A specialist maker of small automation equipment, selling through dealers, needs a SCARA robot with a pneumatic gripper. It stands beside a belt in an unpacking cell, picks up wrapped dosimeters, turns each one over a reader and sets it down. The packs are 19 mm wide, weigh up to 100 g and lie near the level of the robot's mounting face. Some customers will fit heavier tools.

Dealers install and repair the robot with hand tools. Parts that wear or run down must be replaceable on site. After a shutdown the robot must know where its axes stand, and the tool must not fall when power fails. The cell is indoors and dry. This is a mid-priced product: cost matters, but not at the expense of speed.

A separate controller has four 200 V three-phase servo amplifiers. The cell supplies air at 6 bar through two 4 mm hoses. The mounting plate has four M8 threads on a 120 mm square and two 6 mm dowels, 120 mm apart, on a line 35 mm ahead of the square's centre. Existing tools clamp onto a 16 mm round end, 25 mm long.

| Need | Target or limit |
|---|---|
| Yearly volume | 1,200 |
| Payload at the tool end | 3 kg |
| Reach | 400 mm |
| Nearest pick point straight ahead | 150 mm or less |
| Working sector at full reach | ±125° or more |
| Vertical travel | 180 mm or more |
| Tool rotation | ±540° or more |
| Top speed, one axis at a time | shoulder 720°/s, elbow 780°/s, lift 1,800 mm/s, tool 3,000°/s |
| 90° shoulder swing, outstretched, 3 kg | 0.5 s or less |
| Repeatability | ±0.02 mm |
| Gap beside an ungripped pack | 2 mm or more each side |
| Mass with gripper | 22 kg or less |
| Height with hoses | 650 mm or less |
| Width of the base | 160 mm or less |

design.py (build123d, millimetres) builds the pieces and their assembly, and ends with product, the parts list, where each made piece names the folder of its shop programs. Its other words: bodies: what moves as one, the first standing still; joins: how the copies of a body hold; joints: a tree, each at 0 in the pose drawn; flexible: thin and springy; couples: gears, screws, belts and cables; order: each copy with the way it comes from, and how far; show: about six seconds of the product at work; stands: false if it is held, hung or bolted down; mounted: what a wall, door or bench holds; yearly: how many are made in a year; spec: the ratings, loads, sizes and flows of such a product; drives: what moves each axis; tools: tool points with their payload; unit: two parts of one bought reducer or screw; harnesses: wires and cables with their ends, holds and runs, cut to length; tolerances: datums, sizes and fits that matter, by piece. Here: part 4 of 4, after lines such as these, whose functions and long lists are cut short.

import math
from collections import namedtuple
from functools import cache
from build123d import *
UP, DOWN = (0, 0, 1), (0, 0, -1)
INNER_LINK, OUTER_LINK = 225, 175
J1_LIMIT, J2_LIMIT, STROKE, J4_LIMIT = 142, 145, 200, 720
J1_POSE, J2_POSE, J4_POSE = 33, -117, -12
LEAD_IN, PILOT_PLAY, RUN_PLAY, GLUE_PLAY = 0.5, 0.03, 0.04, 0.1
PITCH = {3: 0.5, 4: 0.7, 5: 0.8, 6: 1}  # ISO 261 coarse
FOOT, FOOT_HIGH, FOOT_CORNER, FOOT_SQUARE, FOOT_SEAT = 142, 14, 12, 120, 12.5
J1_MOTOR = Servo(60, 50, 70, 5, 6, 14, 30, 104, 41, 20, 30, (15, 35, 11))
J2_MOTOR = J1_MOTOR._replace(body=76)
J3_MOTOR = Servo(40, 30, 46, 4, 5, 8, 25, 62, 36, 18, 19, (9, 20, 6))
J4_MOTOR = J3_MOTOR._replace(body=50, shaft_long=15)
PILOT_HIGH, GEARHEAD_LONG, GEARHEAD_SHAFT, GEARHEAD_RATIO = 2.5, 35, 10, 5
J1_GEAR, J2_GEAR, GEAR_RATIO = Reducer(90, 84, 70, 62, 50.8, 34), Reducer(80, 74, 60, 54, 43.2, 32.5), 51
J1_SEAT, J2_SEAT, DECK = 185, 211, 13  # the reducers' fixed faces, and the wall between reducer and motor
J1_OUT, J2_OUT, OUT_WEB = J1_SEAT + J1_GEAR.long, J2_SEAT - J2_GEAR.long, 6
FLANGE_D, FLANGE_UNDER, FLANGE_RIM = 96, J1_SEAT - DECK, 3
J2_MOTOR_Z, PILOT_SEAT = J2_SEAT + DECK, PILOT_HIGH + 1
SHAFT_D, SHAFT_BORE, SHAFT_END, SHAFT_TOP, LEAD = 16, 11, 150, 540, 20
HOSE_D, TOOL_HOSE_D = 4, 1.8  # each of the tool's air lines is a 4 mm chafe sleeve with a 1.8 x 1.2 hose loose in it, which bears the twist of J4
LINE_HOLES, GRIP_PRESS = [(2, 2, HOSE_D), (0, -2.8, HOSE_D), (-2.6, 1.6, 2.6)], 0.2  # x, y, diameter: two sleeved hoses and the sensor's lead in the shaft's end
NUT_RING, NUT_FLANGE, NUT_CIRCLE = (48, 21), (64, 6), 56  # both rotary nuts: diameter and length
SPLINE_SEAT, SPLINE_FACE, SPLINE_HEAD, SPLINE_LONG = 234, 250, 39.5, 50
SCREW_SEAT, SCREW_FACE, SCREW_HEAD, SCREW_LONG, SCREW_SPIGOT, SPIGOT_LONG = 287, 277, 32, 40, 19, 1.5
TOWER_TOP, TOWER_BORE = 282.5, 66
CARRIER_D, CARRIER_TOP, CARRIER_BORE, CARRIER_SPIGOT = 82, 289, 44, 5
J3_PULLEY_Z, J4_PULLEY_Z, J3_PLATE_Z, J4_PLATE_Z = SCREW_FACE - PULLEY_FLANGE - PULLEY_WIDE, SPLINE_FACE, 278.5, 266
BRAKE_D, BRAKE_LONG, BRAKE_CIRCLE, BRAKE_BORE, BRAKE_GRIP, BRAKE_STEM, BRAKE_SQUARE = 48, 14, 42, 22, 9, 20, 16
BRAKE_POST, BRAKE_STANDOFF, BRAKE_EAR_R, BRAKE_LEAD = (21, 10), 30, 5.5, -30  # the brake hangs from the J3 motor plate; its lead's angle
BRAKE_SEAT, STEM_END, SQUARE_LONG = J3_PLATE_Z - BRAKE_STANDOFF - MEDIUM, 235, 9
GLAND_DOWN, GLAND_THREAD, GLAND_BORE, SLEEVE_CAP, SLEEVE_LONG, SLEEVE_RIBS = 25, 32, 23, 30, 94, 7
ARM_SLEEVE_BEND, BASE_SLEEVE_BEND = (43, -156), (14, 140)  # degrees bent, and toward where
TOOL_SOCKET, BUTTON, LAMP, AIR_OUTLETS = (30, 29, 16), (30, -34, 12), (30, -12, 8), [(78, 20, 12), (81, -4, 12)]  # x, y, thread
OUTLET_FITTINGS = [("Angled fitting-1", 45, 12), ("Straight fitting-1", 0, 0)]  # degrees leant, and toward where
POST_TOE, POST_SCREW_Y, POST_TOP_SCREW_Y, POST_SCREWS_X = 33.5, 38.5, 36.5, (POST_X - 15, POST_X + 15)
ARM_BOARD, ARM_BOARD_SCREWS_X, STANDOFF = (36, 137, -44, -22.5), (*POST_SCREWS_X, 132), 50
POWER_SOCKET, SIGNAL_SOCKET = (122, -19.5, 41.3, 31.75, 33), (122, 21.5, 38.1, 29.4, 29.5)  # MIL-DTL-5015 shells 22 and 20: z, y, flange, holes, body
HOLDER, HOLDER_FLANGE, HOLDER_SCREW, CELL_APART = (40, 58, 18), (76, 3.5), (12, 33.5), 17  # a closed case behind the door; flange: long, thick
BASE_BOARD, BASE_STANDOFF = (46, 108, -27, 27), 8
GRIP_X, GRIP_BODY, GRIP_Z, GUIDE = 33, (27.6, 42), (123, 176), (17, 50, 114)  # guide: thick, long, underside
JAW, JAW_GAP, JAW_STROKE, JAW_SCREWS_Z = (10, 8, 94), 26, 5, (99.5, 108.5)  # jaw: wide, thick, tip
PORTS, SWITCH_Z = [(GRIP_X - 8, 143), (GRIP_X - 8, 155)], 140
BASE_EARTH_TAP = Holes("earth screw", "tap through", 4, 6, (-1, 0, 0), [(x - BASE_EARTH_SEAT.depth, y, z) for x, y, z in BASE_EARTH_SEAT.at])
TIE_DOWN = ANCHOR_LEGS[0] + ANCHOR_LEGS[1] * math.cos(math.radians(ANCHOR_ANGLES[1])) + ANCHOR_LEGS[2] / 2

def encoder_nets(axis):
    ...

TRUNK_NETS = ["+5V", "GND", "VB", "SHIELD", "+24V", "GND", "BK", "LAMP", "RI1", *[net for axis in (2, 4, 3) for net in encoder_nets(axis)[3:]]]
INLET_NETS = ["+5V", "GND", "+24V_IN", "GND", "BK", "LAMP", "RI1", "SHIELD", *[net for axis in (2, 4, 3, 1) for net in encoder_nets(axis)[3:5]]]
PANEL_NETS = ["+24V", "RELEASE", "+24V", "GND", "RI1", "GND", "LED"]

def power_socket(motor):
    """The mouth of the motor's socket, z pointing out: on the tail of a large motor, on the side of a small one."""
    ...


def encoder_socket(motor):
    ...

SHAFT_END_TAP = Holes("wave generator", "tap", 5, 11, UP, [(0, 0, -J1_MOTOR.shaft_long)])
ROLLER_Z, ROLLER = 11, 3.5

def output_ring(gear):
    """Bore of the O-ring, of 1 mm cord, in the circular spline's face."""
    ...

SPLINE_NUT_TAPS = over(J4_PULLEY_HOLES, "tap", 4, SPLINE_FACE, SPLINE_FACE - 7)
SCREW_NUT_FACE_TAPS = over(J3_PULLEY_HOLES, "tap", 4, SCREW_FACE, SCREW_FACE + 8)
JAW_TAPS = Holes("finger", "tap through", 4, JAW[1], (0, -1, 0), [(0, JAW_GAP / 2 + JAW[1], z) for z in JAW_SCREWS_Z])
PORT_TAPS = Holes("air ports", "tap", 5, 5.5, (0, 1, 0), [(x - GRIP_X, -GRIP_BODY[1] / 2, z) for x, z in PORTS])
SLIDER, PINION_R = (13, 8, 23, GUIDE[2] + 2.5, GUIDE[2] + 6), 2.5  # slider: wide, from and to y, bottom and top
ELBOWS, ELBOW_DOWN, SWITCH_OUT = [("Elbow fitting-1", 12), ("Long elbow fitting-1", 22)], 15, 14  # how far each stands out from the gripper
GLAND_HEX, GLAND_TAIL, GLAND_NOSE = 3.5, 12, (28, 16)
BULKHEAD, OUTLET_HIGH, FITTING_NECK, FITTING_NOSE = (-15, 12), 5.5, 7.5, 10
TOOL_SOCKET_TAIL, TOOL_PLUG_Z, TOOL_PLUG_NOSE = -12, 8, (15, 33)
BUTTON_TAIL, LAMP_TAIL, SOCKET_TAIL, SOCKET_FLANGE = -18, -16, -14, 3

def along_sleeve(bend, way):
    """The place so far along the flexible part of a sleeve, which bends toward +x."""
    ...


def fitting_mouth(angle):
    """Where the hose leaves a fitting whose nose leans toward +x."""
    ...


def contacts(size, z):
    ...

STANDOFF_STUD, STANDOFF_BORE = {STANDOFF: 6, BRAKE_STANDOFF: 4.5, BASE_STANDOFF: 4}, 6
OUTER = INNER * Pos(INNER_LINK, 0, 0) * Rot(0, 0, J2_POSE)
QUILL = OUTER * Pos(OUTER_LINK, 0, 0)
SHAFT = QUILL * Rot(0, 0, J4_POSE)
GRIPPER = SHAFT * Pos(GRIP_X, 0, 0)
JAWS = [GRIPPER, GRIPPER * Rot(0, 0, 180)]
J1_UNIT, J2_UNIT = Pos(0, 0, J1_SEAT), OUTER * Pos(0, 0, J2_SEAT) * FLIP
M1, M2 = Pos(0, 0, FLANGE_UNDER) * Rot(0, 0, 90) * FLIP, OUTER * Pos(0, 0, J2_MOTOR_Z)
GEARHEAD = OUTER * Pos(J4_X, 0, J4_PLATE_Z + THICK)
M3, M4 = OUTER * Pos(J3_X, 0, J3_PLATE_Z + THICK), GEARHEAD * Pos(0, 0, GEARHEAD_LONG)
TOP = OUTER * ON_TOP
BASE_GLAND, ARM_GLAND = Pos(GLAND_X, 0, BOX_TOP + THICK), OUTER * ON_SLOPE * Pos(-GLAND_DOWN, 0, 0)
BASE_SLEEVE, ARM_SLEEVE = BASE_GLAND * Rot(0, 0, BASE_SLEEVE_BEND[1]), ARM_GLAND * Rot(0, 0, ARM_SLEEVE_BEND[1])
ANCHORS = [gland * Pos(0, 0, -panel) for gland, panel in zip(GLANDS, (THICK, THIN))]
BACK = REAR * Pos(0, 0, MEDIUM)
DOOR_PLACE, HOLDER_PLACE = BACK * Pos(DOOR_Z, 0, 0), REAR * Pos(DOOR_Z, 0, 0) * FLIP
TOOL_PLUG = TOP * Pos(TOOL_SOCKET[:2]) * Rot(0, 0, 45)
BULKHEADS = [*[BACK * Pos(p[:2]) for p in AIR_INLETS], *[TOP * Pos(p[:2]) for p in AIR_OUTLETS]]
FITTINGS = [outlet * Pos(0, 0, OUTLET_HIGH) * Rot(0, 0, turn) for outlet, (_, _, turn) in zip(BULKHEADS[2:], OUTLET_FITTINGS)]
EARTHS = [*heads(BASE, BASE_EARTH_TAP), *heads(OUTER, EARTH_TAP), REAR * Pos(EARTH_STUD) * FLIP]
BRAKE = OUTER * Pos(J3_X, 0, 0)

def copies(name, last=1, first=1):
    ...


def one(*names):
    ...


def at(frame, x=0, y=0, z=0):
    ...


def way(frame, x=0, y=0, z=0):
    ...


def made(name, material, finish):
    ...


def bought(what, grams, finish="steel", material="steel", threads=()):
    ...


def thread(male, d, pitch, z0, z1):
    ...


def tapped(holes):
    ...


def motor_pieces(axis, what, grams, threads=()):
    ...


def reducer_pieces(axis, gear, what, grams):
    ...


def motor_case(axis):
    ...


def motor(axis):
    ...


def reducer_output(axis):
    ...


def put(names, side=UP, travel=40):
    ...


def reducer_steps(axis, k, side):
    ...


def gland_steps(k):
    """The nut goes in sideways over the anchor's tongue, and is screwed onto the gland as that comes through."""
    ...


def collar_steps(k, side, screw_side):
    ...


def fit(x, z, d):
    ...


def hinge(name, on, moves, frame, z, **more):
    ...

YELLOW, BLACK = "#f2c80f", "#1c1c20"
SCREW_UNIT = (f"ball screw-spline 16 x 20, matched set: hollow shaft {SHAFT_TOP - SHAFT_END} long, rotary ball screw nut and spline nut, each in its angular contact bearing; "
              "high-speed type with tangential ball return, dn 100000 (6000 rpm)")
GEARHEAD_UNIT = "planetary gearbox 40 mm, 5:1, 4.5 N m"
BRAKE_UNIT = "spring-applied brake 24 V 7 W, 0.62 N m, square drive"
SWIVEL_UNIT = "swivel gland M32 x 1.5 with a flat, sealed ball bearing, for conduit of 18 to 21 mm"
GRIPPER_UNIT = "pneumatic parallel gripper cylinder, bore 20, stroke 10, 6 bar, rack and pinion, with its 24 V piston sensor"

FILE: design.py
LOCKED = {  # screws of the drives, of the stops and of all that turns; they come coated with thread lock
    "ISO4762 M3x12": ["J1 output screw", "J2 output screw", "Brake screw"], "ISO4762 M3x25": ["J1 reducer screw", "J2 reducer screw"],
    "ISO4762 M4x10": ["J3 motor screw"],
    "ISO4762 M4x12": ["Spline ring screw", "J4 pulley screw", "Slot screw", "Finger screw"],
    "ISO4762 M4x16": ["Carrier screw", "Nut ring screw", "Collar screw"], "ISO4762 M4x20": ["Clamp screw"], "ISO7380 M4x20": ["J3 pulley screw"],
    "ISO4762 M4x35": ["Gripper screw"], "ISO4762 M4x45": ["J4 motor screw"],
    "ISO4762 M5x16": ["Motor flange screw", "J1 motor screw", "J2 motor screw", "Wave generator screw"],
    "ISO7380 M3x6": ["Post screw"], "ISO10642 M3x8": ["Joint cap screw", "Brake plate screw"], "ISO4026 M4x6": ["Set screw"],
    "ISO10642 M6x16": ["Stop buffer screw"], "ISO10642 M4x16": ["Elbow buffer screw"],
}
BLACKENED = {"ISO7380 M4x8": ["Spine panel screw", "Cover screw"], "ISO7380 M4x10": ["Bottom plate screw", "Rear panel screw"], "ISO10642 M5x16": ["Gland plate screw"]}
STANDARD = {
    "ISO7380 M3x6": ["Backup board screw", "Junction board screw", "Socket screw", "Battery door screw", "Holder screw"],
    "ISO7380 M4x6": ["Earth screw"], "ISO7380 M4x8": ["Earth stud"], "ISO4032 M4": ["Earth nut"], "ISO7089 M4": ["Slot washer"], "ISO7089 M5": ["Wave generator washer"],
    "CLINCH M4": ["Clinch nut"], "ORING 56x2": ["Flexspline O-ring"],
    f"ORING {output_ring(J1_GEAR)}x1": ["J1 output O-ring"], f"ORING {output_ring(J2_GEAR)}x1": ["J2 output O-ring"],
}
AHEAD, BEHIND, FRONT, LEFT, RIGHT = way(OUTER, x=1), way(OUTER, x=-1), way(SHAFT, x=1), way(SHAFT, y=1), way(SHAFT, y=-1)
OFF_SLOPE, INTO_SLOPE, OUTSIDE, INSIDE = way(ARM_GLAND, z=1), way(ARM_GLAND, z=-1), (1, 0, 0), (-1, 0, 0)

# ---------------------------------------------------------------- Wiring
# Servo amplifiers, power supplies, their fuses and the stop circuit are in the controller's cabinet; its two cables end at the base's sockets.
#   200 V three-phase: one amplifier for each motor; J1 3.5 A, J2 2.5, J3 1.4, J4 1; power socket, power inlet, main harness
#     The amplifiers limit the peaks to 4.5, 3.5, 4.2 and 3 A, which keeps the strain wave gears under their momentary torque.
#     The top speeds are those of one axis alone; the controller lowers them where axes move together.
#   PE: power socket to each motor, to the base, the rear panel and the outer frame; power inlet, main harness
#   +5V, 0.4 A: controller to the four encoders, each with its serial pair; signal inlet, backup board, main harness, junction board, encoder leads
#   SHIELD: each screen's drain wire has a contact at both ends, from the signal socket to the encoders; both boards earth them through their standoffs
#   +24V, 0.4 A, fused at 0.75 A on the backup board: release button and tool socket; the gripper's switch answers on RI1
#   BK, 24 V 0.3 A: the controller's brake output, which drops with the stop circuit; junction board, brake lead
#   LAMP, 24 V 6 mA: lit while the amplifiers are on; junction board, panel lead
#   VB, 6 V: two lithium cells keep the encoders' count; battery lead, backup board
#   Air, 6 bar: two lines from the cell's valve, through the conduit and the hollow shaft to the gripper
PHASES = [("U", "red"), ("V", "white"), ("W", "black")]
MOTORS = {1: (M1, J1_MOTOR, 0.5, 4.6, 3.5), 2: (M2, J2_MOTOR, 0.34, 4, 2.5), 3: (M3, J3_MOTOR, 0.34, 4, 1.4), 4: (M4, J4_MOTOR, 0.34, 4, 1)}  # cable: mm2, diameter, amps
SIGNALS = {"+5V": ("red", 0.4), "GND": ("black", 0.4), "+24V": ("orange", 0.4), "+24V_IN": ("orange", 0.4), "BK": ("brown", 0.3), "COIL": ("brown", 0.3), "SHIELD": ("drain", 0),
           "RELEASE": ("brown", 0.3), "VB": ("violet", 0.01), "CELL": ("red", 0.01), "LAMP": ("yellow", 0.01), "LED": ("yellow", 0.01), "RI1": ("grey", 0.01)}
PAIR, TRIPLE, FOUR_PAIRS = ("2x0.14 screened twisted pair robot cable", 2.6), ("3x0.14 screened robot cable", 3), ("4x2x0.14 screened twisted pair cable", 4.4)
EARTH_WIRE = "AWG18 PTFE green-yellow"
ARM_POWER = Pos(70, 22, 84)  # the plug pair at which the conduit's harness parts from the rear panel
CONDUIT_ARCH = [[79, 4, 336], [60, -23, 367], [39, -59, 386], [19, -97, 400], [-2, -136, 413], [-25, -173, 425], [-53, -207, 438], [-88, -233, 451], [-133, -240, 458]]


def end(on, by, place, out=UP, **more):
    return {"on": on, "by": by, "at": at(place), "out": way(place, *out), **more}


def hold(place, along=UP, **how):
    return {**how, "at": at(place), "along": way(place, *along)}


def motor_plug(k):
    place = MOTORS[k][0] * power_socket(MOTORS[k][1])
    return end(f"J{k} motor housing-1", "Micro-Fit 2x2", place, row=way(place, x=1), keyed=f"marked J{k}")


def encoder_plug(k):
    place = MOTORS[k][0] * encoder_socket(MOTORS[k][1])
    return end(f"J{k} encoder-1", "JST PH 6", place, row=way(place, x=1), keyed=f"marked J{k}")


def arm_power(out, **more):
    return {"by": "Micro-Fit 2x7", "at": at(ARM_POWER), "out": list(out), "row": [1, 0, 0], **more}


def solder_cups(name, size):
    place = BACK * Pos(*size[:2], SOCKET_TAIL)
    return end(name, "solder", place, DOWN, pins={str(k + 1): at(place, *p) for k, p in enumerate(contacts(size, 0))})


def on_board(board, reference, **more):
    return {"board": f"{board} board-1", "ref": reference, **more}


def colour_and_amps(net):
    return SIGNALS.get(net, ("white" if net.endswith("P") else "blue", 0.02))


def signal(net, a, b):
    colour, amps = colour_and_amps(net)
    return [net, a, b, f"AWG26 flex {colour}", amps]


def pin_to_pin(nets, a, b, first=1):
    return [signal(net, f"{a}.{pin}", f"{b}.{pin}") for pin, net in enumerate(nets, first)]


def screened(kind, nets, a, b, first):
    """A cable from pin to like pin, its drain wire among them."""
    return {"kind": kind[0], "d": kind[1], "from": a, "to": b, "cores": [[net, str(pin), str(pin), *colour_and_amps(net)] for pin, net in enumerate(nets, first)]}


def motor_cores(k):
    return [*[(f"{phase}{k}", colour, MOTORS[k][4]) for phase, colour in PHASES], ("PE", "green-yellow", 0)]


def motor_cable(k, source, first):
    _, _, mm2, d, _ = MOTORS[k]
    cores = [[net, str(first + pin), str(pin + 1), colour, amps] for pin, (net, colour, amps) in enumerate(motor_cores(k))]
    return {"kind": f"4x{mm2} PTFE robot cable 600 V", "d": d, "from": source, "to": f"m{k}", "cores": cores}


def hose(a, b, colour, d=HOSE_D):
    return {"kind": f"{colour} PU hose", "d": d, "from": a, "to": b}


def encoder_lead(k, board, reference, after, *run):
    return {"name": f"J{k} encoder lead", "after": after, "ends": {"board": on_board(board, reference, keyed=f"marked J{k}"), "encoder": encoder_plug(k)},
            "runs": [["board", *run, "encoder"]], "wires": pin_to_pin(encoder_nets(k)[:3], "board", "encoder"), "cables": [screened(PAIR, encoder_nets(k)[3:], "board", "encoder", 4)]}


def arm(x, y, z):
    return at(OUTER, x, y, z)


def down_the_shaft(k, loop):
    """Over the cover and loose through the shaft's bore to the grip in its end. The three lines fill a third of the bore.
    At the ends of J4's range they lie round each other at 5 degrees, which draws in 1.3 mm of their loops, and a hose's wall shears by 2%."""
    return [*[arm(*p) for p in loop], *[at(SHAFT, *LINE_HOLES[k - 1][:2], z) for z in (SHAFT_TOP, SHAFT_TOP - 30, SCREW_SEAT)], "grip"]


def line_grip(k):
    return {"grip": hold(SHAFT * Pos(*LINE_HOLES[k - 1][:2], SHAFT_END + 2), by="Line grip-1")}


def tool_hose(k, colour, long, loop, tail, hang):
    (x, y, z), (fitting, angle, _), (elbow, out) = PORT_TAPS.at[k - 1], OUTLET_FITTINGS[k - 1], ELBOWS[k - 1]
    return {"name": f"Tool hose, {colour}", "holds": line_grip(k),
            "ends": {"air": end(fitting, "fitting", FITTINGS[k - 1] * fitting_mouth(angle)),
                     "port": end(elbow, "fitting", GRIPPER * Pos(x, y - out, z - ELBOW_DOWN), DOWN)},
            "runs": [{"via": ["air", long, *down_the_shaft(k, loop), tail, *[at(SHAFT, *p) for p in hang], "port"], "cover": f"{colour} sleeve 3"}],
            "cables": [hose("air", "port", colour, TOOL_HOSE_D)]}


HARNESSES = [
    # The wide housings go on once the wires are through the conduit. They pass the glands' holes in the panels, so the conduit is changed as a whole.
    {"name": "Main harness", "after": "@base gland",
     "ends": {"power": arm_power(UP, mates="Power inlet.arm", fitted_in_place=True), **{f"m{k}": motor_plug(k) for k in (2, 3, 4)},
              "arm_earth": end("Earth screw-2", "ring M4", EARTHS[1], (-1, -0.15, 0), row=list(UP)),
              "backup": on_board("Backup", "J2", fitted_in_place=True), "junction": on_board("Junction", "J1"),
              **{f"air{k + 1}": end(name, "fitting", BULKHEADS[k] * Pos(0, 0, BULKHEAD[0]), DOWN) for k, name in enumerate(copies("Air bulkhead", 2) + copies("Air outlet", 2))}},
     # The conduit turns with the glands' spindles. The cables lie loose in it and take the twist over its whole length; only at the anchors are they taped and tied.
     # The bend guards guide the conduit
     "holds": {"base_tie": hold(ANCHORS[0] * Pos(0, 0, -TIE_DOWN), tie="Cable anchor-1"), "base_gland": hold(BASE_GLAND, by="Gland spindle-1"),
               "base_guard": hold(BASE_SLEEVE * along_sleeve(BASE_SLEEVE_BEND[0], SLEEVE_LONG - 4), by="Base ribbed sleeve-1"),
               "arm_guard": hold(ARM_SLEEVE * along_sleeve(ARM_SLEEVE_BEND[0], SLEEVE_LONG - 4), by="Arm ribbed sleeve-1"),
               "arm_gland": hold(ARM_GLAND, by="Gland spindle-2"), "arm_tie": hold(ANCHORS[1] * Pos(0, 0, -TIE_DOWN), tie="Cable anchor-2")},
     "runs": [["power", 74, "base_tie"], ["backup", 180, [66, -4, 50], [48, -2, 80], [66, 0, 112], "base_tie"],  # the loops in the base hang free, so that its panel and bottom plate come off
              ["air1", 130, [94, -8, 82], [74, -8, 100], [88, -3, 124], "base_tie"], ["air2", 140, [92, -26, 84], [72, -16, 102], [88, -6, 124], "base_tie"],
              {"via": ["base_tie", 27.5, "base_gland"], "cover": "tape"},
              {"via": ["base_gland", 120, "base_guard", 462, *CONDUIT_ARCH, "arm_guard", 120, "arm_gland"], "cover": "grey sleeve 19"},
              {"via": ["arm_gland", 24.5, "arm_tie"], "cover": "tape"},
              ["arm_tie", 54, arm(12, 6, 336), arm(6, 21, 328), "m2"], ["arm_tie", 55, "m4"], ["arm_tie", 128, arm(34, 32, 310), arm(60, 30, 298), "m3"],
              ["arm_tie", 130, arm(4, 38, 315), arm(-12, 42, 275), "arm_earth"], ["arm_tie", 88, arm(34, -26, 328), "junction"],
              ["arm_tie", 112, arm(30, 31, 343), arm(56, 36, 343), "air3"], ["arm_tie", 128, arm(30, -26, 338), arm(58, -29, 334), arm(79, -22, 338), "air4"]],
     "wires": [*pin_to_pin(TRUNK_NETS[4:9], "backup", "junction", 5), ["PE", "power.13", "arm_earth.1", EARTH_WIRE]],
     "cables": [*[motor_cable(k, "power", 4 * k - 7) for k in (2, 3, 4)], screened(TRIPLE, TRUNK_NETS[:4], "backup", "junction", 1),
                *[screened(PAIR, TRUNK_NETS[pin - 1:pin + 2], "backup", "junction", pin) for pin in (10, 13, 16)], hose("air1", "air3", "blue"), hose("air2", "air4", "black")]},
    # Both inlets are soldered to the rear panel's sockets on the bench, and each cup is sleeved.
    {"name": "Power inlet", "after": "Earth nut-1",
     "ends": {"inlet": solder_cups("Power socket-1", POWER_SOCKET), "m1": {**motor_plug(1), "after": "@rear panel"},
              "arm": arm_power(DOWN, mates="Main harness.power", after="@rear panel"),
              "base_earth": end("Earth screw-1", "ring M4", Pos(BASE_EARTH_TAP.at[0]), DOWN, row=list(OUTSIDE), after="@rear panel"),
              "panel_earth": end("Earth stud-1", "ring M4", EARTHS[2], (0, -1, 0), row=list(INSIDE))},
     "holds": {"fork": hold(BACK * Pos(*POWER_SOCKET[:2], SOCKET_TAIL - 20))},
     "runs": [{"via": ["inlet", 19, "fork"], "cover": "shrink"}, ["fork", 130, [90, 24, 100], [96, 24, 66], [82, 23, 54], "arm"], ["fork", 170, [56, 10, 112], [46, 12, 70], [42, 6, 36], "m1"],
              ["fork", 95, [92, 12, 112], [112, 2, 120], "base_earth"], ["fork", 80, [98, 32, 100], "panel_earth"]],
     "wires": [*[[net, f"inlet.{pin + 4}", f"arm.{pin}", f"AWG22 PTFE 600 V {colour}", amps] for k in (2, 3, 4) for pin, (net, colour, amps) in enumerate(motor_cores(k), 4 * k - 7)],
               *[["PE", f"inlet.{pin}", to, EARTH_WIRE] for pin, to in enumerate(("arm.13", "base_earth.1", "panel_earth.1"), 17)]],
     "cables": [motor_cable(1, "inlet", 1)]},
    {"name": "Signal inlet", "after": "Earth nut-1", "ends": {"inlet": solder_cups("Signal socket-1", SIGNAL_SOCKET), "board": on_board("Backup", "J1")},
     "runs": [["inlet", 160, [86, -28, 116], [60, -24, 84], [72, -12, 52], "board"]], "wires": pin_to_pin(INLET_NETS[:7], "inlet", "board"),
     "cables": [screened(FOUR_PAIRS, INLET_NETS[7:], "inlet", "board", 8)]},
    encoder_lead(1, "Backup", "J3", "@rear panel", 125, [40, -22, 36], [8, -22, 22]),
    encoder_lead(2, "Junction", "J2", "Earth screw-2", 88, arm(40, -30, 332), arm(14, -18, 340)),
    encoder_lead(3, "Junction", "J3", "Earth screw-2", 60), encoder_lead(4, "Junction", "J4", "Earth screw-2", 88),
    {"name": "Brake lead", "after": "Earth screw-2",
     "ends": {"brake": end("J3 brake-1", "lead", BRAKE * Rot(0, 0, BRAKE_LEAD) * Pos(BRAKE_D / 2, 0, BRAKE_SEAT - BRAKE_GRIP), (1, 0, 0), row=list(UP)), "board": on_board("Junction", "J5")},
     "holds": {"tie": hold(OUTER * Pos(ARM_BOARD_SCREWS_X[2] + 5, -POST_SCREW_Y, J4_PLATE_Z), tie="Long standoff-3")},
     "runs": [{"via": ["brake", 48, arm(132, -16, 240), arm(133, -21, 246.5), arm(135, -28, 248), arm(138, -34, 254), "tie"], "dressed": True},
              ["tie", 75, arm(143, -35, 300), arm(139, -31, 318), "board"]],
     "wires": pin_to_pin(["COIL", "GND"], "board", "brake")},
    {"name": "Panel lead", "after": "@spine",
     "ends": {"board": on_board("Junction", "J6"),
              "button": end("Brake release button-1", "solder", TOP * Pos(*BUTTON[:2], BUTTON_TAIL), DOWN, row=AHEAD, pitch=4),
              "lamp": end("Lamp-1", "solder", TOP * Pos(*LAMP[:2], LAMP_TAIL), DOWN, row=AHEAD, pitch=2.5),
              "socket": end("Tool socket-1", "solder", TOP * Pos(*TOOL_SOCKET[:2], TOOL_SOCKET_TAIL), DOWN, row=AHEAD, pitch=3)},
     "holds": {"fork": hold(OUTER * Pos(40, -30, 352), (-1, 0, 0), body="outer arm")},
     "runs": [["board", 68, "fork"], ["fork", 18, "button"], ["fork", 28, "lamp"], ["fork", 75, arm(26, 0, 356), "socket"]],
     "wires": [signal(net, f"board.{k + 1}", pin) for k, (net, pin) in enumerate(zip(PANEL_NETS, ["button.1", "button.2", "socket.1", "socket.2", "socket.3", "lamp.1", "lamp.2"]))]},
    {"name": "Battery lead", "after": "@bottom",
     "ends": {"holder": end("Battery holder-1", "lead", HOLDER_PLACE * Pos(0, 0, HOLDER[2]), row=[0, 1, 0]), "board": on_board("Backup", "J4")},
     "runs": [{"via": ["holder", 110, [104, 8, 54], [102, 4, 72], [102, -12, 66], "board"], "cover": "twisted"}], "wires": pin_to_pin(["CELL", "GND"], "holder", "board")},
    {"name": "Gripper sensor lead",
     "ends": {"plug": end("Tool socket-1", "M17 4", TOOL_PLUG * Pos(TOOL_PLUG_NOSE[0], 0, TOOL_PLUG_NOSE[1]), (1, 0, 0), drawn="Tool plug-1", fitted_in_place=True),
              "switch": end("Gripper switch-1", "lead", GRIPPER * Pos(0, -GRIP_BODY[1] / 2 - SWITCH_OUT, SWITCH_Z + 14), DOWN)},
     "holds": line_grip(3),
     "runs": [{"via": ["plug", 643, *down_the_shaft(3, [(55, 68, 438), (75, 83, 480), (105, 70, 520), (140, 38, 545), (163, 15, 552)]),
                       102, *[at(SHAFT, *p) for p in ((-5, -1, 134), (-1, -13, 120), (12, -24, 116), (28, -27, 127))], "switch"], "cover": "braid"}],
     "wires": [[net, f"plug.{k + 1}", f"switch.{k + 1}", f"AWG26 flex {colour}", 0.02] for k, (net, colour) in enumerate((("+24V", "brown"), ("GND", "blue"), ("RI1", "black")))]},
    tool_hose(1, "blue", 617, [(108, 30, 435), (120, 50, 475), (128, 62, 512), (142, 54, 545), (156, 34, 559), (168, 13, 554)], 76, [(12, -16, 108)]),
    tool_hose(2, "black", 641, [(81, -4, 464), (84, -5, 507), (100, -5, 552), (135, -3, 576), (165, 0, 562)], 108, [(4, -10, 114), (19, -35, 111)]),
]

product = {
    "name": "SCARA robot arm, 400 mm reach, 3 kg, with pneumatic gripper",
    "yearly": 1200,
    "pieces": {
        **made("Base", "aluminium A356", f"{BLACK} paint"),
        **made("Inner arm", "aluminium A356", f"{YELLOW} paint"),
        **made("Outer frame", "aluminium A356", f"{YELLOW} paint"),
        **made("Cover", "PC-ABS V0", f"{YELLOW} plastic"),
        **made("Shoulder cap", "aluminium 5052-H32", f"{YELLOW} paint"),
        **made("Elbow cap", "aluminium 5052-H32", f"{YELLOW} paint"),
        **made("Spine panel", "mild steel S235", f"{BLACK} paint"),
        **made("Panel post", "steel DC01", "zinc steel"),
        **made("Cable anchor", "steel DC01", "zinc steel"),
        **made("Bottom plate", "mild steel S235", "zinc steel"),
        **made("Gland plate", "mild steel S235", f"{BLACK} paint"),
        **made("Rear panel", "mild steel S235", f"{BLACK} paint"),
        **made("Battery door", "mild steel S235", f"{BLACK} paint"),
        **made("J3 motor plate", "mild steel S235", "zinc steel"),
        **made("J4 motor plate", "mild steel S235", "zinc steel"),
        **made("Brake plate", "mild steel S235", "zinc steel"),
        **made("Motor flange", "aluminium 6061-T6", "aluminium"),
        **made("Carrier ring", "aluminium 6061-T6", "aluminium"),
        **made("Stop cup", "aluminium 6061-T6", "aluminium"),
        **made("Spline nut pulley", "aluminium 6061-T6", "aluminium"),
        **made("Screw nut pulley", "aluminium 6061-T6", "aluminium"),
        **made("J3 motor pulley", "aluminium 6061-T6", "aluminium"),
        **made("J4 motor pulley", "aluminium 6061-T6", "aluminium"),
        **made("Stop collar", "free-cutting steel 11SMnPb30", "nickel"),
        **made("Stop buffer", "steel S355", f"{BLACK} paint"),
        **made("Elbow stop buffer", "mild steel S235", "zinc steel"),
        **made("Gripper clamp", "aluminium 6061-T6", "aluminium"),
        **made("Gripper finger", "aluminium 6061-T6", "black anodised"),
        **made("Backup board", "FR4", "green"),
        **made("Junction board", "FR4", "green"),
        **motor_pieces("J1", "AC servomotor 200 V 600 W, 1.91 N m, 7000 rpm, 60 mm flange, absolute encoder", (380, 900, 390, 45, 60), tapped(SHAFT_END_TAP)),
        **motor_pieces("J2", "AC servomotor 200 V 400 W, 1.27 N m, 7000 rpm, 60 mm flange, absolute encoder", (310, 560, 280, 45, 60), tapped(SHAFT_END_TAP)),
        **motor_pieces("J3", "AC servomotor 200 V 150 W, 0.48 N m, 7000 rpm, 40 mm flange, absolute encoder", (120, 240, 105, 8, 40)),
        **motor_pieces("J4", "AC servomotor 200 V 100 W, 0.32 N m, 7000 rpm, 40 mm flange, absolute encoder", (105, 180, 75, 8, 40)),
        **reducer_pieces("J1", J1_GEAR, "strain wave reducer size 20, 50:1, hat type, with crossed roller bearing", (120, 330, 35, 155, 130, 110)),
        **reducer_pieces("J2", J2_GEAR, "strain wave reducer size 17, 50:1, hat type, with crossed roller bearing", (85, 270, 30, 110, 95, 85)),
        "Gearhead housing": bought(GEARHEAD_UNIT, 220), "Gearhead output": bought(GEARHEAD_UNIT, 65), "Gearhead sun": bought(GEARHEAD_UNIT, 15),
        "J3 brake": bought(BRAKE_UNIT, 125, "blackened steel"), "J3 brake disc": bought(BRAKE_UNIT, 20),
        "Screw spline shaft": bought(SCREW_UNIT, 290), "Ball screw nut": bought(SCREW_UNIT, 235, threads=tapped(SCREW_NUT_FACE_TAPS)),
        "Screw nut bearing ring": bought(SCREW_UNIT, 165),
        "Spline nut": bought(SCREW_UNIT, 290, threads=tapped(SPLINE_NUT_TAPS)), "Spline nut bearing ring": bought(SCREW_UNIT, 165),
        "J3 belt": bought("toothed belt HTD 255-5M-10, 5 mm pitch", 10, "black rubber", "rubber CR"),
        "J4 belt": bought("toothed belt HTD 375-5M-10, 5 mm pitch", 15, "black rubber", "rubber CR"),
        "Shaft seal": bought("lip seal 14 x 24 x 6 NBR", 3, "black rubber", "rubber NBR"),
        "Motor key": bought("parallel key DIN 6885 A 5 x 5 x 10", 2), **{name: bought("parallel key DIN 6885 A 3 x 3 x 10", 0.65) for name in ("Gearhead key", "J3 motor key")},
        "Stop pin": bought("hardened dowel pin ISO 8734 A 12 m6 x 40", 35.4, "blackened steel"),
        "Elbow stop pin": bought("hardened dowel pin ISO 8734 A 8 m6 x 40", 15.7, "blackened steel"),
        "Snap ring": {**bought("round wire snap ring DIN 7993 A 16", 0.75, "blackened steel", "spring steel"), "flexible": True},
        **{f"{name} standoff": bought(f"hexagon standoff M3 x {long}, male and female", grams, "brass", "brass",
                                      [thread(True, 3, PITCH[3], 0, -STANDOFF_STUD[long]), thread(False, 3, PITCH[3], long, long - STANDOFF_BORE)])
           for name, long, grams in (("Short", BASE_STANDOFF, 1.6), ("Brake", BRAKE_STANDOFF, 6.5), ("Long", STANDOFF, 11))},
        "Power socket": bought("box receptacle MS3102A22-14P, 19 contacts, 500 V 13 A", 50, "nickel", "aluminium"),
        "Signal socket": bought("box receptacle MS3102A20-29P, 17 contacts", 42, "nickel", "aluminium"),
        "Air bulkhead": bought("push-in bulkhead union for 4 mm hose, M12 x 1", 14, "nickel", "brass", [thread(True, 12, 1, 0, -11)]),
        "Air outlet": bought("push-in bulkhead for 4 mm hose with an M5 port, M12 x 1", 14, "nickel", "brass", [thread(True, 12, 1, 0, -11), thread(False, 5, PITCH[5], OUTLET_HIGH, 0)]),
        "Straight fitting": bought("push-in fitting M5 for 1.8 mm hose", 4, "nickel", "brass", [thread(True, 5, PITCH[5], 0, -4)]),
        "Angled fitting": bought("push-in elbow 45 degrees, M5, for 1.8 mm hose", 4, "nickel", "brass", [thread(True, 5, PITCH[5], 0, -4)]),
        "Bulkhead nut": bought("panel nut M12 x 1", 1.4, "nickel", "brass", [thread(False, 12, 1, 0, -3)]),
        "Tool socket": bought("circular panel socket M16, 4 contacts, 24 V", 18, "nickel", "brass", [thread(True, 16, 0.75, 0, TOOL_SOCKET_TAIL), thread(True, 16, 0.75, TOOL_PLUG_Z, 16)]),
        "Tool socket nut": bought("panel nut M16 x 0.75", 3, "nickel", "brass", [thread(False, 16, 0.75, 0, -3)]),
        "Tool plug": bought("angled circular plug M16, 4 contacts", 35, "nickel", "zinc", [thread(False, 16, 0.75, TOOL_PLUG_Z, 18)]),
        "Brake release button": bought("push button 12 mm, 24 V 2 A, normally open, black bezel", 9, "black paint", "brass", [thread(True, 12, 1, 0, -10)]),
        "Lamp": bought("panel indicator M8 x 0.75, amber LED, 2 V 10 mA", 1.6, "#e08a1e plastic", "PC", [thread(True, 8, 0.75, 0, -10)]),
        "Lamp nut": bought("panel nut M8 x 0.75", 1.3, "nickel", "brass", [thread(False, 8, 0.75, 0, -3)]),
        "Conduit gland": bought(SWIVEL_UNIT, 14, "black anodised", "aluminium", [thread(True, GLAND_THREAD, 1.5, 0, -GLAND_TAIL)]),
        "Gland spindle": bought(SWIVEL_UNIT, 16, "black anodised", "aluminium", [thread(True, GLAND_NOSE[0], 1.5, GLAND_HEX + 1, GLAND_NOSE[1])]),
        "Gland nut": bought("lock nut M32 x 1.5", 12, "nickel", "brass", [thread(False, GLAND_THREAD, 1.5, 0, -5)]),
        **{f"{end} ribbed sleeve": bought(f"cap nut with bend guard for an M32 gland, {end.lower()} end", 38, "black plastic", "PA6",
                                          [thread(False, GLAND_NOSE[0], 1.5, GLAND_HEX + 1, GLAND_NOSE[1])]) for end in ("Base", "Arm")},
        "Battery holder": bought("closed panel battery holder for 2 AA in series, with leads", 20, "black plastic", "PP"),
        "Backup cell": bought("lithium primary cell CR14505 (AA), 3 V", 17, "nickel"),
        "Gripper body": bought(GRIPPER_UNIT, 190, "black anodised", "aluminium", tapped(PORT_TAPS)),
        "Gripper jaw": bought(GRIPPER_UNIT, 20, threads=tapped(JAW_TAPS)),
        "Long elbow fitting": bought("extended push-in elbow M5 for 1.8 mm hose", 7, "nickel", "brass", [thread(True, 5, PITCH[5], 0, -4)]),
        "Elbow fitting": bought("push-in elbow M5 for 1.8 mm hose", 4, "nickel", "brass", [thread(True, 5, PITCH[5], 0, -4)]),
        "Gripper pinion": bought(GRIPPER_UNIT, 2.5), "Gripper switch": bought(GRIPPER_UNIT, 2, "black plastic", "PBT-GF30"),
        "Buffer ring": bought("urethane washer 18 x 26 x 7, 95 Shore A", 2.3, "black rubber", "TPU"),
        "Upper buffer ring": bought("urethane washer 18 x 32 x 8, 90 Shore A", 5.3, "black rubber", "TPU"),
        "Mouth bush": bought("flanged nylon bush 10 x 11 x 10", 0.45, "black plastic", "PA6"),
        "Line grip": bought("multiple cable grommet for an 11 mm bore, 2 x 4 and 1 x 2.6", 1, "black rubber", "rubber NBR"),
        "Earth washer": bought("serrated lock washer DIN 6798 A 4.3", 0.14, "zinc steel"),
        **{name: {"bought": what} for what, names in STANDARD.items() for name in names},
        **{name: {"bought": f"{what} thread lock"} for what, names in LOCKED.items() for name in names},
        **{name: {"bought": what, "finish": "blackened steel"} for what, names in BLACKENED.items() for name in names},
    },
    "bodies": {
        "base": one("Base"),
        "J1 rotor": one("J1 motor rotor", "J1 wave generator", "Motor key", "Wave generator washer", "Wave generator screw"),
        "inner arm": [*one("Inner arm", "Shoulder cap", "Elbow cap", "Stop pin", "J1 output O-ring", "J2 output O-ring"), *copies("Elbow stop buffer", 2), *copies("Joint cap screw", 8),
                      *copies("Elbow buffer screw", 2), *reducer_output("J1"), *reducer_output("J2"), *copies("J1 output screw", 16), *copies("J2 output screw", 16)],
        "outer arm": [*one("Outer frame", "Cover", "Spine panel", "J2 flexspline", "J2 bearing outer ring", "Spline nut bearing ring", "Screw nut bearing ring", "Carrier ring",
                           "J3 belt", "J4 belt", "J3 motor plate", "J4 motor plate", "Gearhead housing", "J3 brake", "Brake plate", "Junction board", "Tool socket", "Tool socket nut",
                           "Tool plug", "Brake release button", "Lamp", "Lamp nut", "Stop cup", "Buffer ring", "Upper buffer ring"), "Cable anchor-2", *copies("Brake standoff", 4),
                      *motor_case("J2"), *motor_case("J3"), *motor_case("J4"), "Shaft seal-2", "Flexspline O-ring-2", "Elbow stop pin-1", "Earth screw-2", "Conduit gland-2", "Gland nut-2",
                      "Earth washer-2", *copies("Air outlet", 2), *one("Angled fitting", "Straight fitting"), *copies("Brake screw", 3), *copies("Brake plate screw", 4),
                      *copies("Bulkhead nut", 5, 3), *copies("J2 reducer screw", 12), *copies("J2 motor screw", 4), *copies("J3 motor screw", 4),
                      *copies("J4 motor screw", 4), *copies("Spline ring screw", 6), *copies("Nut ring screw", 6), *copies("Carrier screw", 4), *copies("Slot washer", 8),
                      *copies("Slot screw", 8), *copies("Panel post", 2), *copies("Post screw", 2), *copies("Long standoff", 3), *copies("Junction board screw", 3),
                      *copies("Clinch nut", 6), *copies("Spine panel screw", 4), *copies("Cover screw", 4)],
        "base swivel": one("Gland spindle", "Base ribbed sleeve"),
        "arm swivel": ["Gland spindle-2", "Arm ribbed sleeve-1"],
        "J2 rotor": [*one("J2 motor rotor", "J2 wave generator"), "Motor key-2", "Wave generator washer-2", "Wave generator screw-2"],
        "spline nut": [*one("Spline nut", "Spline nut pulley"), *copies("J4 pulley screw", 6)],
        "J4 pulley": [*one("Gearhead output", "J4 motor pulley", "Gearhead key"), "Set screw-2"],
        "J4 rotor": one("J4 motor rotor", "Gearhead sun"),
        "screw nut": [*one("Ball screw nut", "Screw nut pulley"), *copies("J3 pulley screw", 6)],
        "J3 rotor": one("J3 motor rotor", "J3 motor pulley", "J3 motor key", "J3 brake disc", "Set screw"),
        "shaft": [*one("Screw spline shaft", "Gripper clamp", "Clamp screw", "Gripper body", "Gripper switch", "Mouth bush", "Line grip"), "Set screw-3", *copies("Stop collar", 2),
                  *copies("Snap ring", 2), *copies("Collar screw", 2), *copies("Gripper screw", 2), *one("Elbow fitting", "Long elbow fitting")],
        "left jaw": ["Gripper jaw-1", "Gripper finger-1", *copies("Finger screw", 2)],
        "pinion": one("Gripper pinion"),
        "right jaw": ["Gripper jaw-2", "Gripper finger-2", *copies("Finger screw", 4, 3)],
    },

    "joins": [
        ["Shaft seal-1", "Motor flange-1", "press"], ["Shaft seal-2", "Outer frame-1", "press"],
        # The sheet flows into each clinch nut's groove and locks it there
        *[[nut, "Spine panel-1", "press"] for nut in copies("Clinch nut", 4)], ["Clinch nut-5", "Panel post-1", "press"], ["Clinch nut-6", "Panel post-2", "press"],
        *[[clamp, "Screw spline shaft-1", "clamp"] for clamp in ("Stop collar-1", "Stop collar-2", "Gripper clamp-1")],
        *[[ring, "Screw spline shaft-1", "snap"] for ring in copies("Snap ring", 2)],
        *[[cell, "Battery holder-1", "snap"] for cell in copies("Backup cell", 2)],  # the holder's spring contacts are not drawn
        ["Stop pin-1", "Inner arm-1", "press"], ["Elbow stop pin-1", "Outer frame-1", "press"],
        # Glue only keeps the two urethane washers in their recesses; each is pressed onto metal when it is struck.
        ["Buffer ring-1", "Outer frame-1", "glue"], ["Upper buffer ring-1", "Stop cup-1", "glue"],
        ["Mouth bush-1", "Screw spline shaft-1", "glue"], ["Line grip-1", "Screw spline shaft-1", "press"],
        ["Gearhead sun-1", "J4 motor rotor-1", "press"],  # the gearhead's own clamp hub grips the motor shaft
    ],
    "joints": [
        # J1 and J2 each have their whole range, but the controller bars the sector behind the base where the outer arm would meet it
        hinge("J1", "base", "inner arm", J1_UNIT, ROLLER_Z, range=[-J1_LIMIT - J1_POSE, J1_LIMIT - J1_POSE]),
        hinge("J2", "inner arm", "outer arm", J2_UNIT, ROLLER_Z, range=[-J2_LIMIT - J2_POSE, J2_LIMIT - J2_POSE]),
        hinge("J4", "outer arm", "spline nut", QUILL, SPLINE_SEAT, range=[-J4_LIMIT - J4_POSE, J4_LIMIT - J4_POSE]),
        {"name": "J3", "type": "slide", "on": "spline nut", "moves": "shaft", "at": at(QUILL, z=SPLINE_SEAT), "axis": list(UP), "range": [-STROKE, 0]},
        {"name": "grip", "type": "slide", "on": "shaft", "moves": "left jaw", "at": at(JAWS[0], 0, JAW_GAP / 2, GUIDE[2] + 4), "axis": RIGHT, "range": [0, JAW_STROKE]},
        {"name": "right jaw", "type": "slide", "on": "shaft", "moves": "right jaw", "at": at(JAWS[1], 0, JAW_GAP / 2, GUIDE[2] + 4), "axis": LEFT, "range": [0, JAW_STROKE]},
        hinge("J1 rotor", "base", "J1 rotor", M1, 0), hinge("J2 rotor", "outer arm", "J2 rotor", M2, 0),
        hinge("screw nut", "outer arm", "screw nut", QUILL, SCREW_SEAT), hinge("J3 rotor", "outer arm", "J3 rotor", M3, 0),
        hinge("J4 pulley", "outer arm", "J4 pulley", GEARHEAD, 0), hinge("J4 rotor", "outer arm", "J4 rotor", M4, 0), hinge("pinion", "shaft", "pinion", GRIPPER, GRIP_Z[0]),
        # The conduit turns the swivels as the arm moves.
        hinge("base swivel", "base", "base swivel", BASE_GLAND, 0, slack=True, holds_by="load"),
        hinge("arm swivel", "outer arm", "arm swivel", ARM_GLAND, 0, axis=OFF_SLOPE, slack=True, holds_by="load"),
    ],
    # The ranges are the controller's. The buffers stand beyond them: those of J1 and J2 by 0.5 degrees, those of J3 by 1.5 mm below and 2.5 mm above.
    "couples": [
        {"follows": "J1 rotor", "drive": "J1", "ratio": GEAR_RATIO, "between": one("J1 wave generator", "J1 circular spline"), "unit": True},
        {"follows": "J2 rotor", "drive": "J2", "ratio": -GEAR_RATIO, "between": one("J2 wave generator", "J2 circular spline"), "unit": True},
        # The screw nut and the J3 rotor also turn with J4, so that the shaft keeps its height; a couple has only one drive
        {"follows": "screw nut", "drive": "J3", "ratio": -360 / LEAD, "between": one("Ball screw nut", "Screw spline shaft"), "unit": True},
        {"follows": "J3 rotor", "drive": "screw nut", "between": one("J3 motor pulley", "Screw nut pulley"), "belt": "J3 belt-1"},
        {"follows": "J4 pulley", "drive": "J4", "between": one("J4 motor pulley", "Spline nut pulley"), "belt": "J4 belt-1"},
        {"follows": "J4 rotor", "drive": "J4 pulley", "ratio": GEARHEAD_RATIO, "between": one("Gearhead sun", "Gearhead output"), "unit": True},
        {"follows": "pinion", "drive": "grip", "ratio": -math.degrees(1 / PINION_R), "between": one("Gripper pinion", "Gripper jaw"), "unit": True},
        {"follows": "right jaw", "drive": "pinion", "ratio": -math.radians(PINION_R), "between": ["Gripper jaw-2", "Gripper pinion-1"], "unit": True},
    ],
    "drives": [
        {"joint": "J1", "by": one("J1 motor stator", "J1 motor rotor"), "rated": 33, "peak": 73, "speed": 720, "brake": False},
        {"joint": "J2", "by": one("J2 motor stator", "J2 motor rotor"), "rated": 21, "peak": 44, "speed": 780, "brake": False},
        {"joint": "J3", "by": one("J3 motor stator", "J3 motor rotor"), "rated": 150, "peak": 400, "speed": 1800, "brake": True, "with": "J4"},
        {"joint": "J4", "by": one("J4 motor stator", "J4 motor rotor"), "rated": 2.9, "peak": 7, "speed": 3000, "brake": False},
        {"joint": "grip", "by": one("Gripper body", "Gripper jaw"), "rated": 84, "peak": 100, "speed": 50, "brake": False},
    ],
    "tools": [{"on": "Screw spline shaft-1", "at": at(QUILL, z=SHAFT_END), "payload_kg": 3}],
    "harnesses": HARNESSES,
    "order": [
        {"put": one("Base")},
        {"group": "J1 drive", "steps": [{"put": one("Motor flange")}, put("Shaft seal-1"), put(motor("J1"), DOWN), put(copies("J1 motor screw", 4), DOWN, 130)]},
        put("@J1 drive", UP, 150), put(copies("Motor flange screw", 8)), *reducer_steps("J1", 1, UP),
        {"group": "inner link", "steps": [{"put": one("Inner arm")}, put("Stop pin-1", DOWN), put(copies("Elbow stop buffer", 2)), put(copies("Elbow buffer screw", 2))]},
        put("@inner link", UP, 60), put(copies("J1 output screw", 16)), put("Shoulder cap-1"), put(copies("Joint cap screw", 4)),
        {"group": "J2 drive", "steps": [{"put": one("Outer frame")}, put(["Elbow stop pin-1", "Shaft seal-2", "Buffer ring-1"], DOWN), put(motor("J2"), UP, 80),
                                        put(copies("J2 motor screw", 4), UP, 110), *reducer_steps("J2", 2, DOWN)]},
        put("@J2 drive", UP, 60), put(copies("J2 output screw", 16), DOWN), put("Elbow cap-1", DOWN), put(copies("Joint cap screw", 8, 5), DOWN),

        put(one("Spline nut bearing ring", "Spline nut"), UP, 100), put(copies("Spline ring screw", 6), UP, 70),
        put("Spline nut pulley-1", UP, 50), put(copies("J4 pulley screw", 6), UP, 50),
        # Motor, pulley and brake are lined up on the bench, and from then on slide as one. Both belts go in with them, slack.
        {"group": "J3 pulley", "steps": [{"put": one("J3 motor pulley")}, put("J3 belt-1")]},
        {"group": "J3 drive", "steps": [
            {"put": one("J3 motor plate")}, put(motor("J3")), put(copies("J3 motor screw", 4), UP, 90), put("J3 motor key-1", AHEAD), put("@J3 pulley", DOWN), put("Set screw-1", BEHIND),
            put(copies("Brake standoff", 4), DOWN), put("J4 belt-1", DOWN), put("Brake plate-1", DOWN), put(copies("Brake plate screw", 4), DOWN),
            put(one("J3 brake", "J3 brake disc"), DOWN), put(copies("Brake screw", 3), DOWN)]},
        put("@J3 drive", UP, 150),
        {"group": "J4 drive", "steps": [
            {"put": one("J4 motor plate")}, put(one("Gearhead housing", "Gearhead output", "Gearhead sun")), put(motor("J4")), put(copies("J4 motor screw", 4), UP, 120),
            put("Gearhead key-1", AHEAD), put("J4 motor pulley-1", DOWN), put("Set screw-2", BEHIND)]},
        put("@J4 drive", UP, 90), put(copies("Slot washer", 8, 5), UP, 20), put(copies("Slot screw", 8, 5), UP, 20),
        {"group": "screw unit", "steps": [
            {"put": one("Screw spline shaft", "Ball screw nut", "Screw nut bearing ring")}, put("Carrier ring-1", DOWN, 160), put("Stop cup-1", UP, 250),
            put(copies("Nut ring screw", 6)), put("Upper buffer ring-1", UP, 250), put("Screw nut pulley-1", DOWN, 150), put(copies("J3 pulley screw", 6), DOWN)]},
        put("@screw unit", UP, 240), put(copies("Carrier screw", 4)), put(copies("Slot washer", 4), UP, 20), put(copies("Slot screw", 4), UP, 20),
        *collar_steps(1, DOWN, LEFT),

        {"group": "left post", "steps": [{"put": ["Panel post-1"]}, put("Clinch nut-5", DOWN, 10)]},
        {"group": "right post", "steps": [{"put": ["Panel post-2"]}, put("Clinch nut-6", DOWN, 10)]},
        put("@left post"), put(copies("Post screw", 2)), put("@right post"), put(copies("Long standoff", 3)),
        {"put": one("Junction board"), "path": [[0, 0, 16], [110 * v for v in AHEAD]]}, put(copies("Junction board screw", 3), UP, 20),
        # Each earth lug goes under its washer before the screw or nut is tightened
        put("Earth washer-2"), put("Earth screw-2"), put("Earth washer-1", OUTSIDE), put("Earth screw-1", OUTSIDE),
        {"group": "spine", "steps": [
            {"put": one("Spine panel")}, put(copies("Clinch nut", 2), DOWN, 10), put(copies("Clinch nut", 4, 3), INTO_SLOPE, 10),
            *gland_steps(2), put([*one("Tool socket", "Brake release button", "Lamp"), *copies("Air outlet", 2)]),
            put([*one("Tool socket nut", "Lamp nut"), *copies("Bulkhead nut", 5, 3)], DOWN, 25)]},
        put("@spine", UP, 150), put(copies("Spine panel screw", 4), UP, 20),
        {"group": "base gland", "steps": [{"put": one("Gland plate")}, *gland_steps(1)]},
        put("@base gland"), put(copies("Gland plate screw", 4)), put(copies("Stop buffer", 2)), put(copies("Stop buffer screw", 4)),
        {"group": "rear panel", "steps": [
            {"put": one("Rear panel")}, put([*one("Power socket", "Signal socket", "Earth stud"), *copies("Air bulkhead", 2)], OUTSIDE), put(copies("Socket screw", 8), OUTSIDE),
            put([*copies("Bulkhead nut", 2), "Earth washer-3"], INSIDE), put("Earth nut-1", INSIDE), put("Battery holder-1", INSIDE), put(copies("Holder screw", 2), INSIDE)]},
        put("@rear panel", OUTSIDE, 50), put(copies("Rear panel screw", 6), OUTSIDE),
        {"group": "bottom", "steps": [{"put": one("Bottom plate")}, put(copies("Short standoff", 4)), put("Backup board-1"), put(copies("Backup board screw", 4))]},
        put("@bottom", DOWN, 50), put(copies("Bottom plate screw", 6), DOWN),
        put(copies("Backup cell", 2), OUTSIDE), put("Battery door-1", OUTSIDE), put(copies("Battery door screw", 2), OUTSIDE),

        put("Cover-1", UP, 300), put(copies("Cover screw", 2)), put(copies("Cover screw", 4, 3), OFF_SLOPE),
        # The sleeves are slid over the conduit before it is laid, and only screwed down here
        put("Base ribbed sleeve-1"), put("Arm ribbed sleeve-1", OFF_SLOPE), *collar_steps(2, UP, RIGHT),
        put("Gripper clamp-1", DOWN), put(["Set screw-3", "Clamp screw-1"], LEFT),
        {"group": "gripper", "steps": [
            {"put": one("Gripper body", "Gripper pinion", "Gripper switch") + copies("Gripper jaw", 2)}, put("Gripper finger-1", LEFT), put(copies("Finger screw", 2), LEFT),
            put("Gripper finger-2", RIGHT), put(copies("Finger screw", 4, 3), RIGHT), put(one("Elbow fitting", "Long elbow fitting"), RIGHT)]},
        put("@gripper", FRONT), put(copies("Gripper screw", 2), FRONT, 50),
        put("Line grip-1", DOWN), put(one("Mouth bush", "Angled fitting", "Straight fitting", "Tool plug")),
    ],
    "show": [
        {"move": {"J3": -75}, "seconds": 0.6}, {"move": {"grip": JAW_STROKE}, "seconds": 0.3}, {"move": {"J3": 0}, "seconds": 0.5},
        {"move": {"J1": -60, "J2": 70, "J4": 180}, "seconds": 1}, {"move": {"J1": 15, "J2": 170, "J4": -90}, "seconds": 1.2},
        {"move": {"J3": -80}, "seconds": 0.5}, {"move": {"grip": 0}, "seconds": 0.3}, {"move": {"J3": 0}, "seconds": 0.5},
        {"move": {"J1": 0, "J2": 0, "J4": 0}, "seconds": 1.3},
    ],
    "tolerances": {
        "Base": {"general": "ISO 2768-mK", "datums": [[0, FOOT_SQUARE / 2, 0], [FLANGE_D / 2, 0, FLANGE_UNDER + 1]],
                 "features": [fit(0, FLANGE_UNDER + 1, FLANGE_D), {"at": [FLANGE_D / 2 - 2, 0, FLANGE_UNDER], "place": 0.03}]},
        "Motor flange": {"general": "ISO 2768-mK", "datums": [[FLANGE_D / 2 - 2, 0, FLANGE_UNDER], [(FLANGE_D - PILOT_PLAY) / 2, 0, FLANGE_UNDER + 1]],
                         "features": [fit(0, J1_SEAT + 1, J1_GEAR.d), fit(0, FLANGE_UNDER + 2, J1_MOTOR.pilot)]},
        "Inner arm": {"general": "ISO 2768-mK", "datums": [[J1_GEAR.out_d / 2 - 1, 0, J1_OUT], [J1_GEAR.out_d / 2, 0, J1_OUT - 3]],
                      "features": [fit(0, J1_OUT - 3, J1_GEAR.out_d), fit(INNER_LINK, J2_OUT + 3, J2_GEAR.out_d)]},
        "Outer frame": {"general": "ISO 2768-mK", "datums": [[J2_GEAR.out_d / 2 + 3, 0, J2_SEAT], [J2_GEAR.d / 2, 0, J2_SEAT - 1]],
                        "features": [fit(0, J2_SEAT - 1, J2_GEAR.d), fit(0, J2_MOTOR_Z - 2, J2_MOTOR.pilot), fit(OUTER_LINK, SPLINE_SEAT - 8, NUT_RING[0]),
                                     fit(OUTER_LINK, TOWER_TOP - CARRIER_SPIGOT / 2, TOWER_BORE)]},
        "Carrier ring": {"general": "ISO 2768-mK", "datums": [[CARRIER_D / 2 - 2, 0, TOWER_TOP], [(TOWER_BORE - PILOT_PLAY) / 2, 0, TOWER_TOP - CARRIER_SPIGOT / 2]],
                         "features": [fit(0, SCREW_SEAT + 1, NUT_FLANGE[0]), {"at": [0, 0, TOWER_TOP - CARRIER_SPIGOT / 2], "d": TOWER_BORE - PILOT_PLAY, "size": "js7", "ra": 1.6}]},
    },
    "stands": False,
    "mounted": one("Base"),
    "spec": {"grams": 19400, "volts": 200, "watts": 1250,
             "flows": [{"of": "air", "bar": 6, "bore": 2, "in": at(inlet, z=BULKHEAD[1] - 1), "out": at(GRIPPER, x, y + 3, z)} for inlet, (x, y, z) in zip(BULKHEADS, PORT_TAPS.at)]},
}
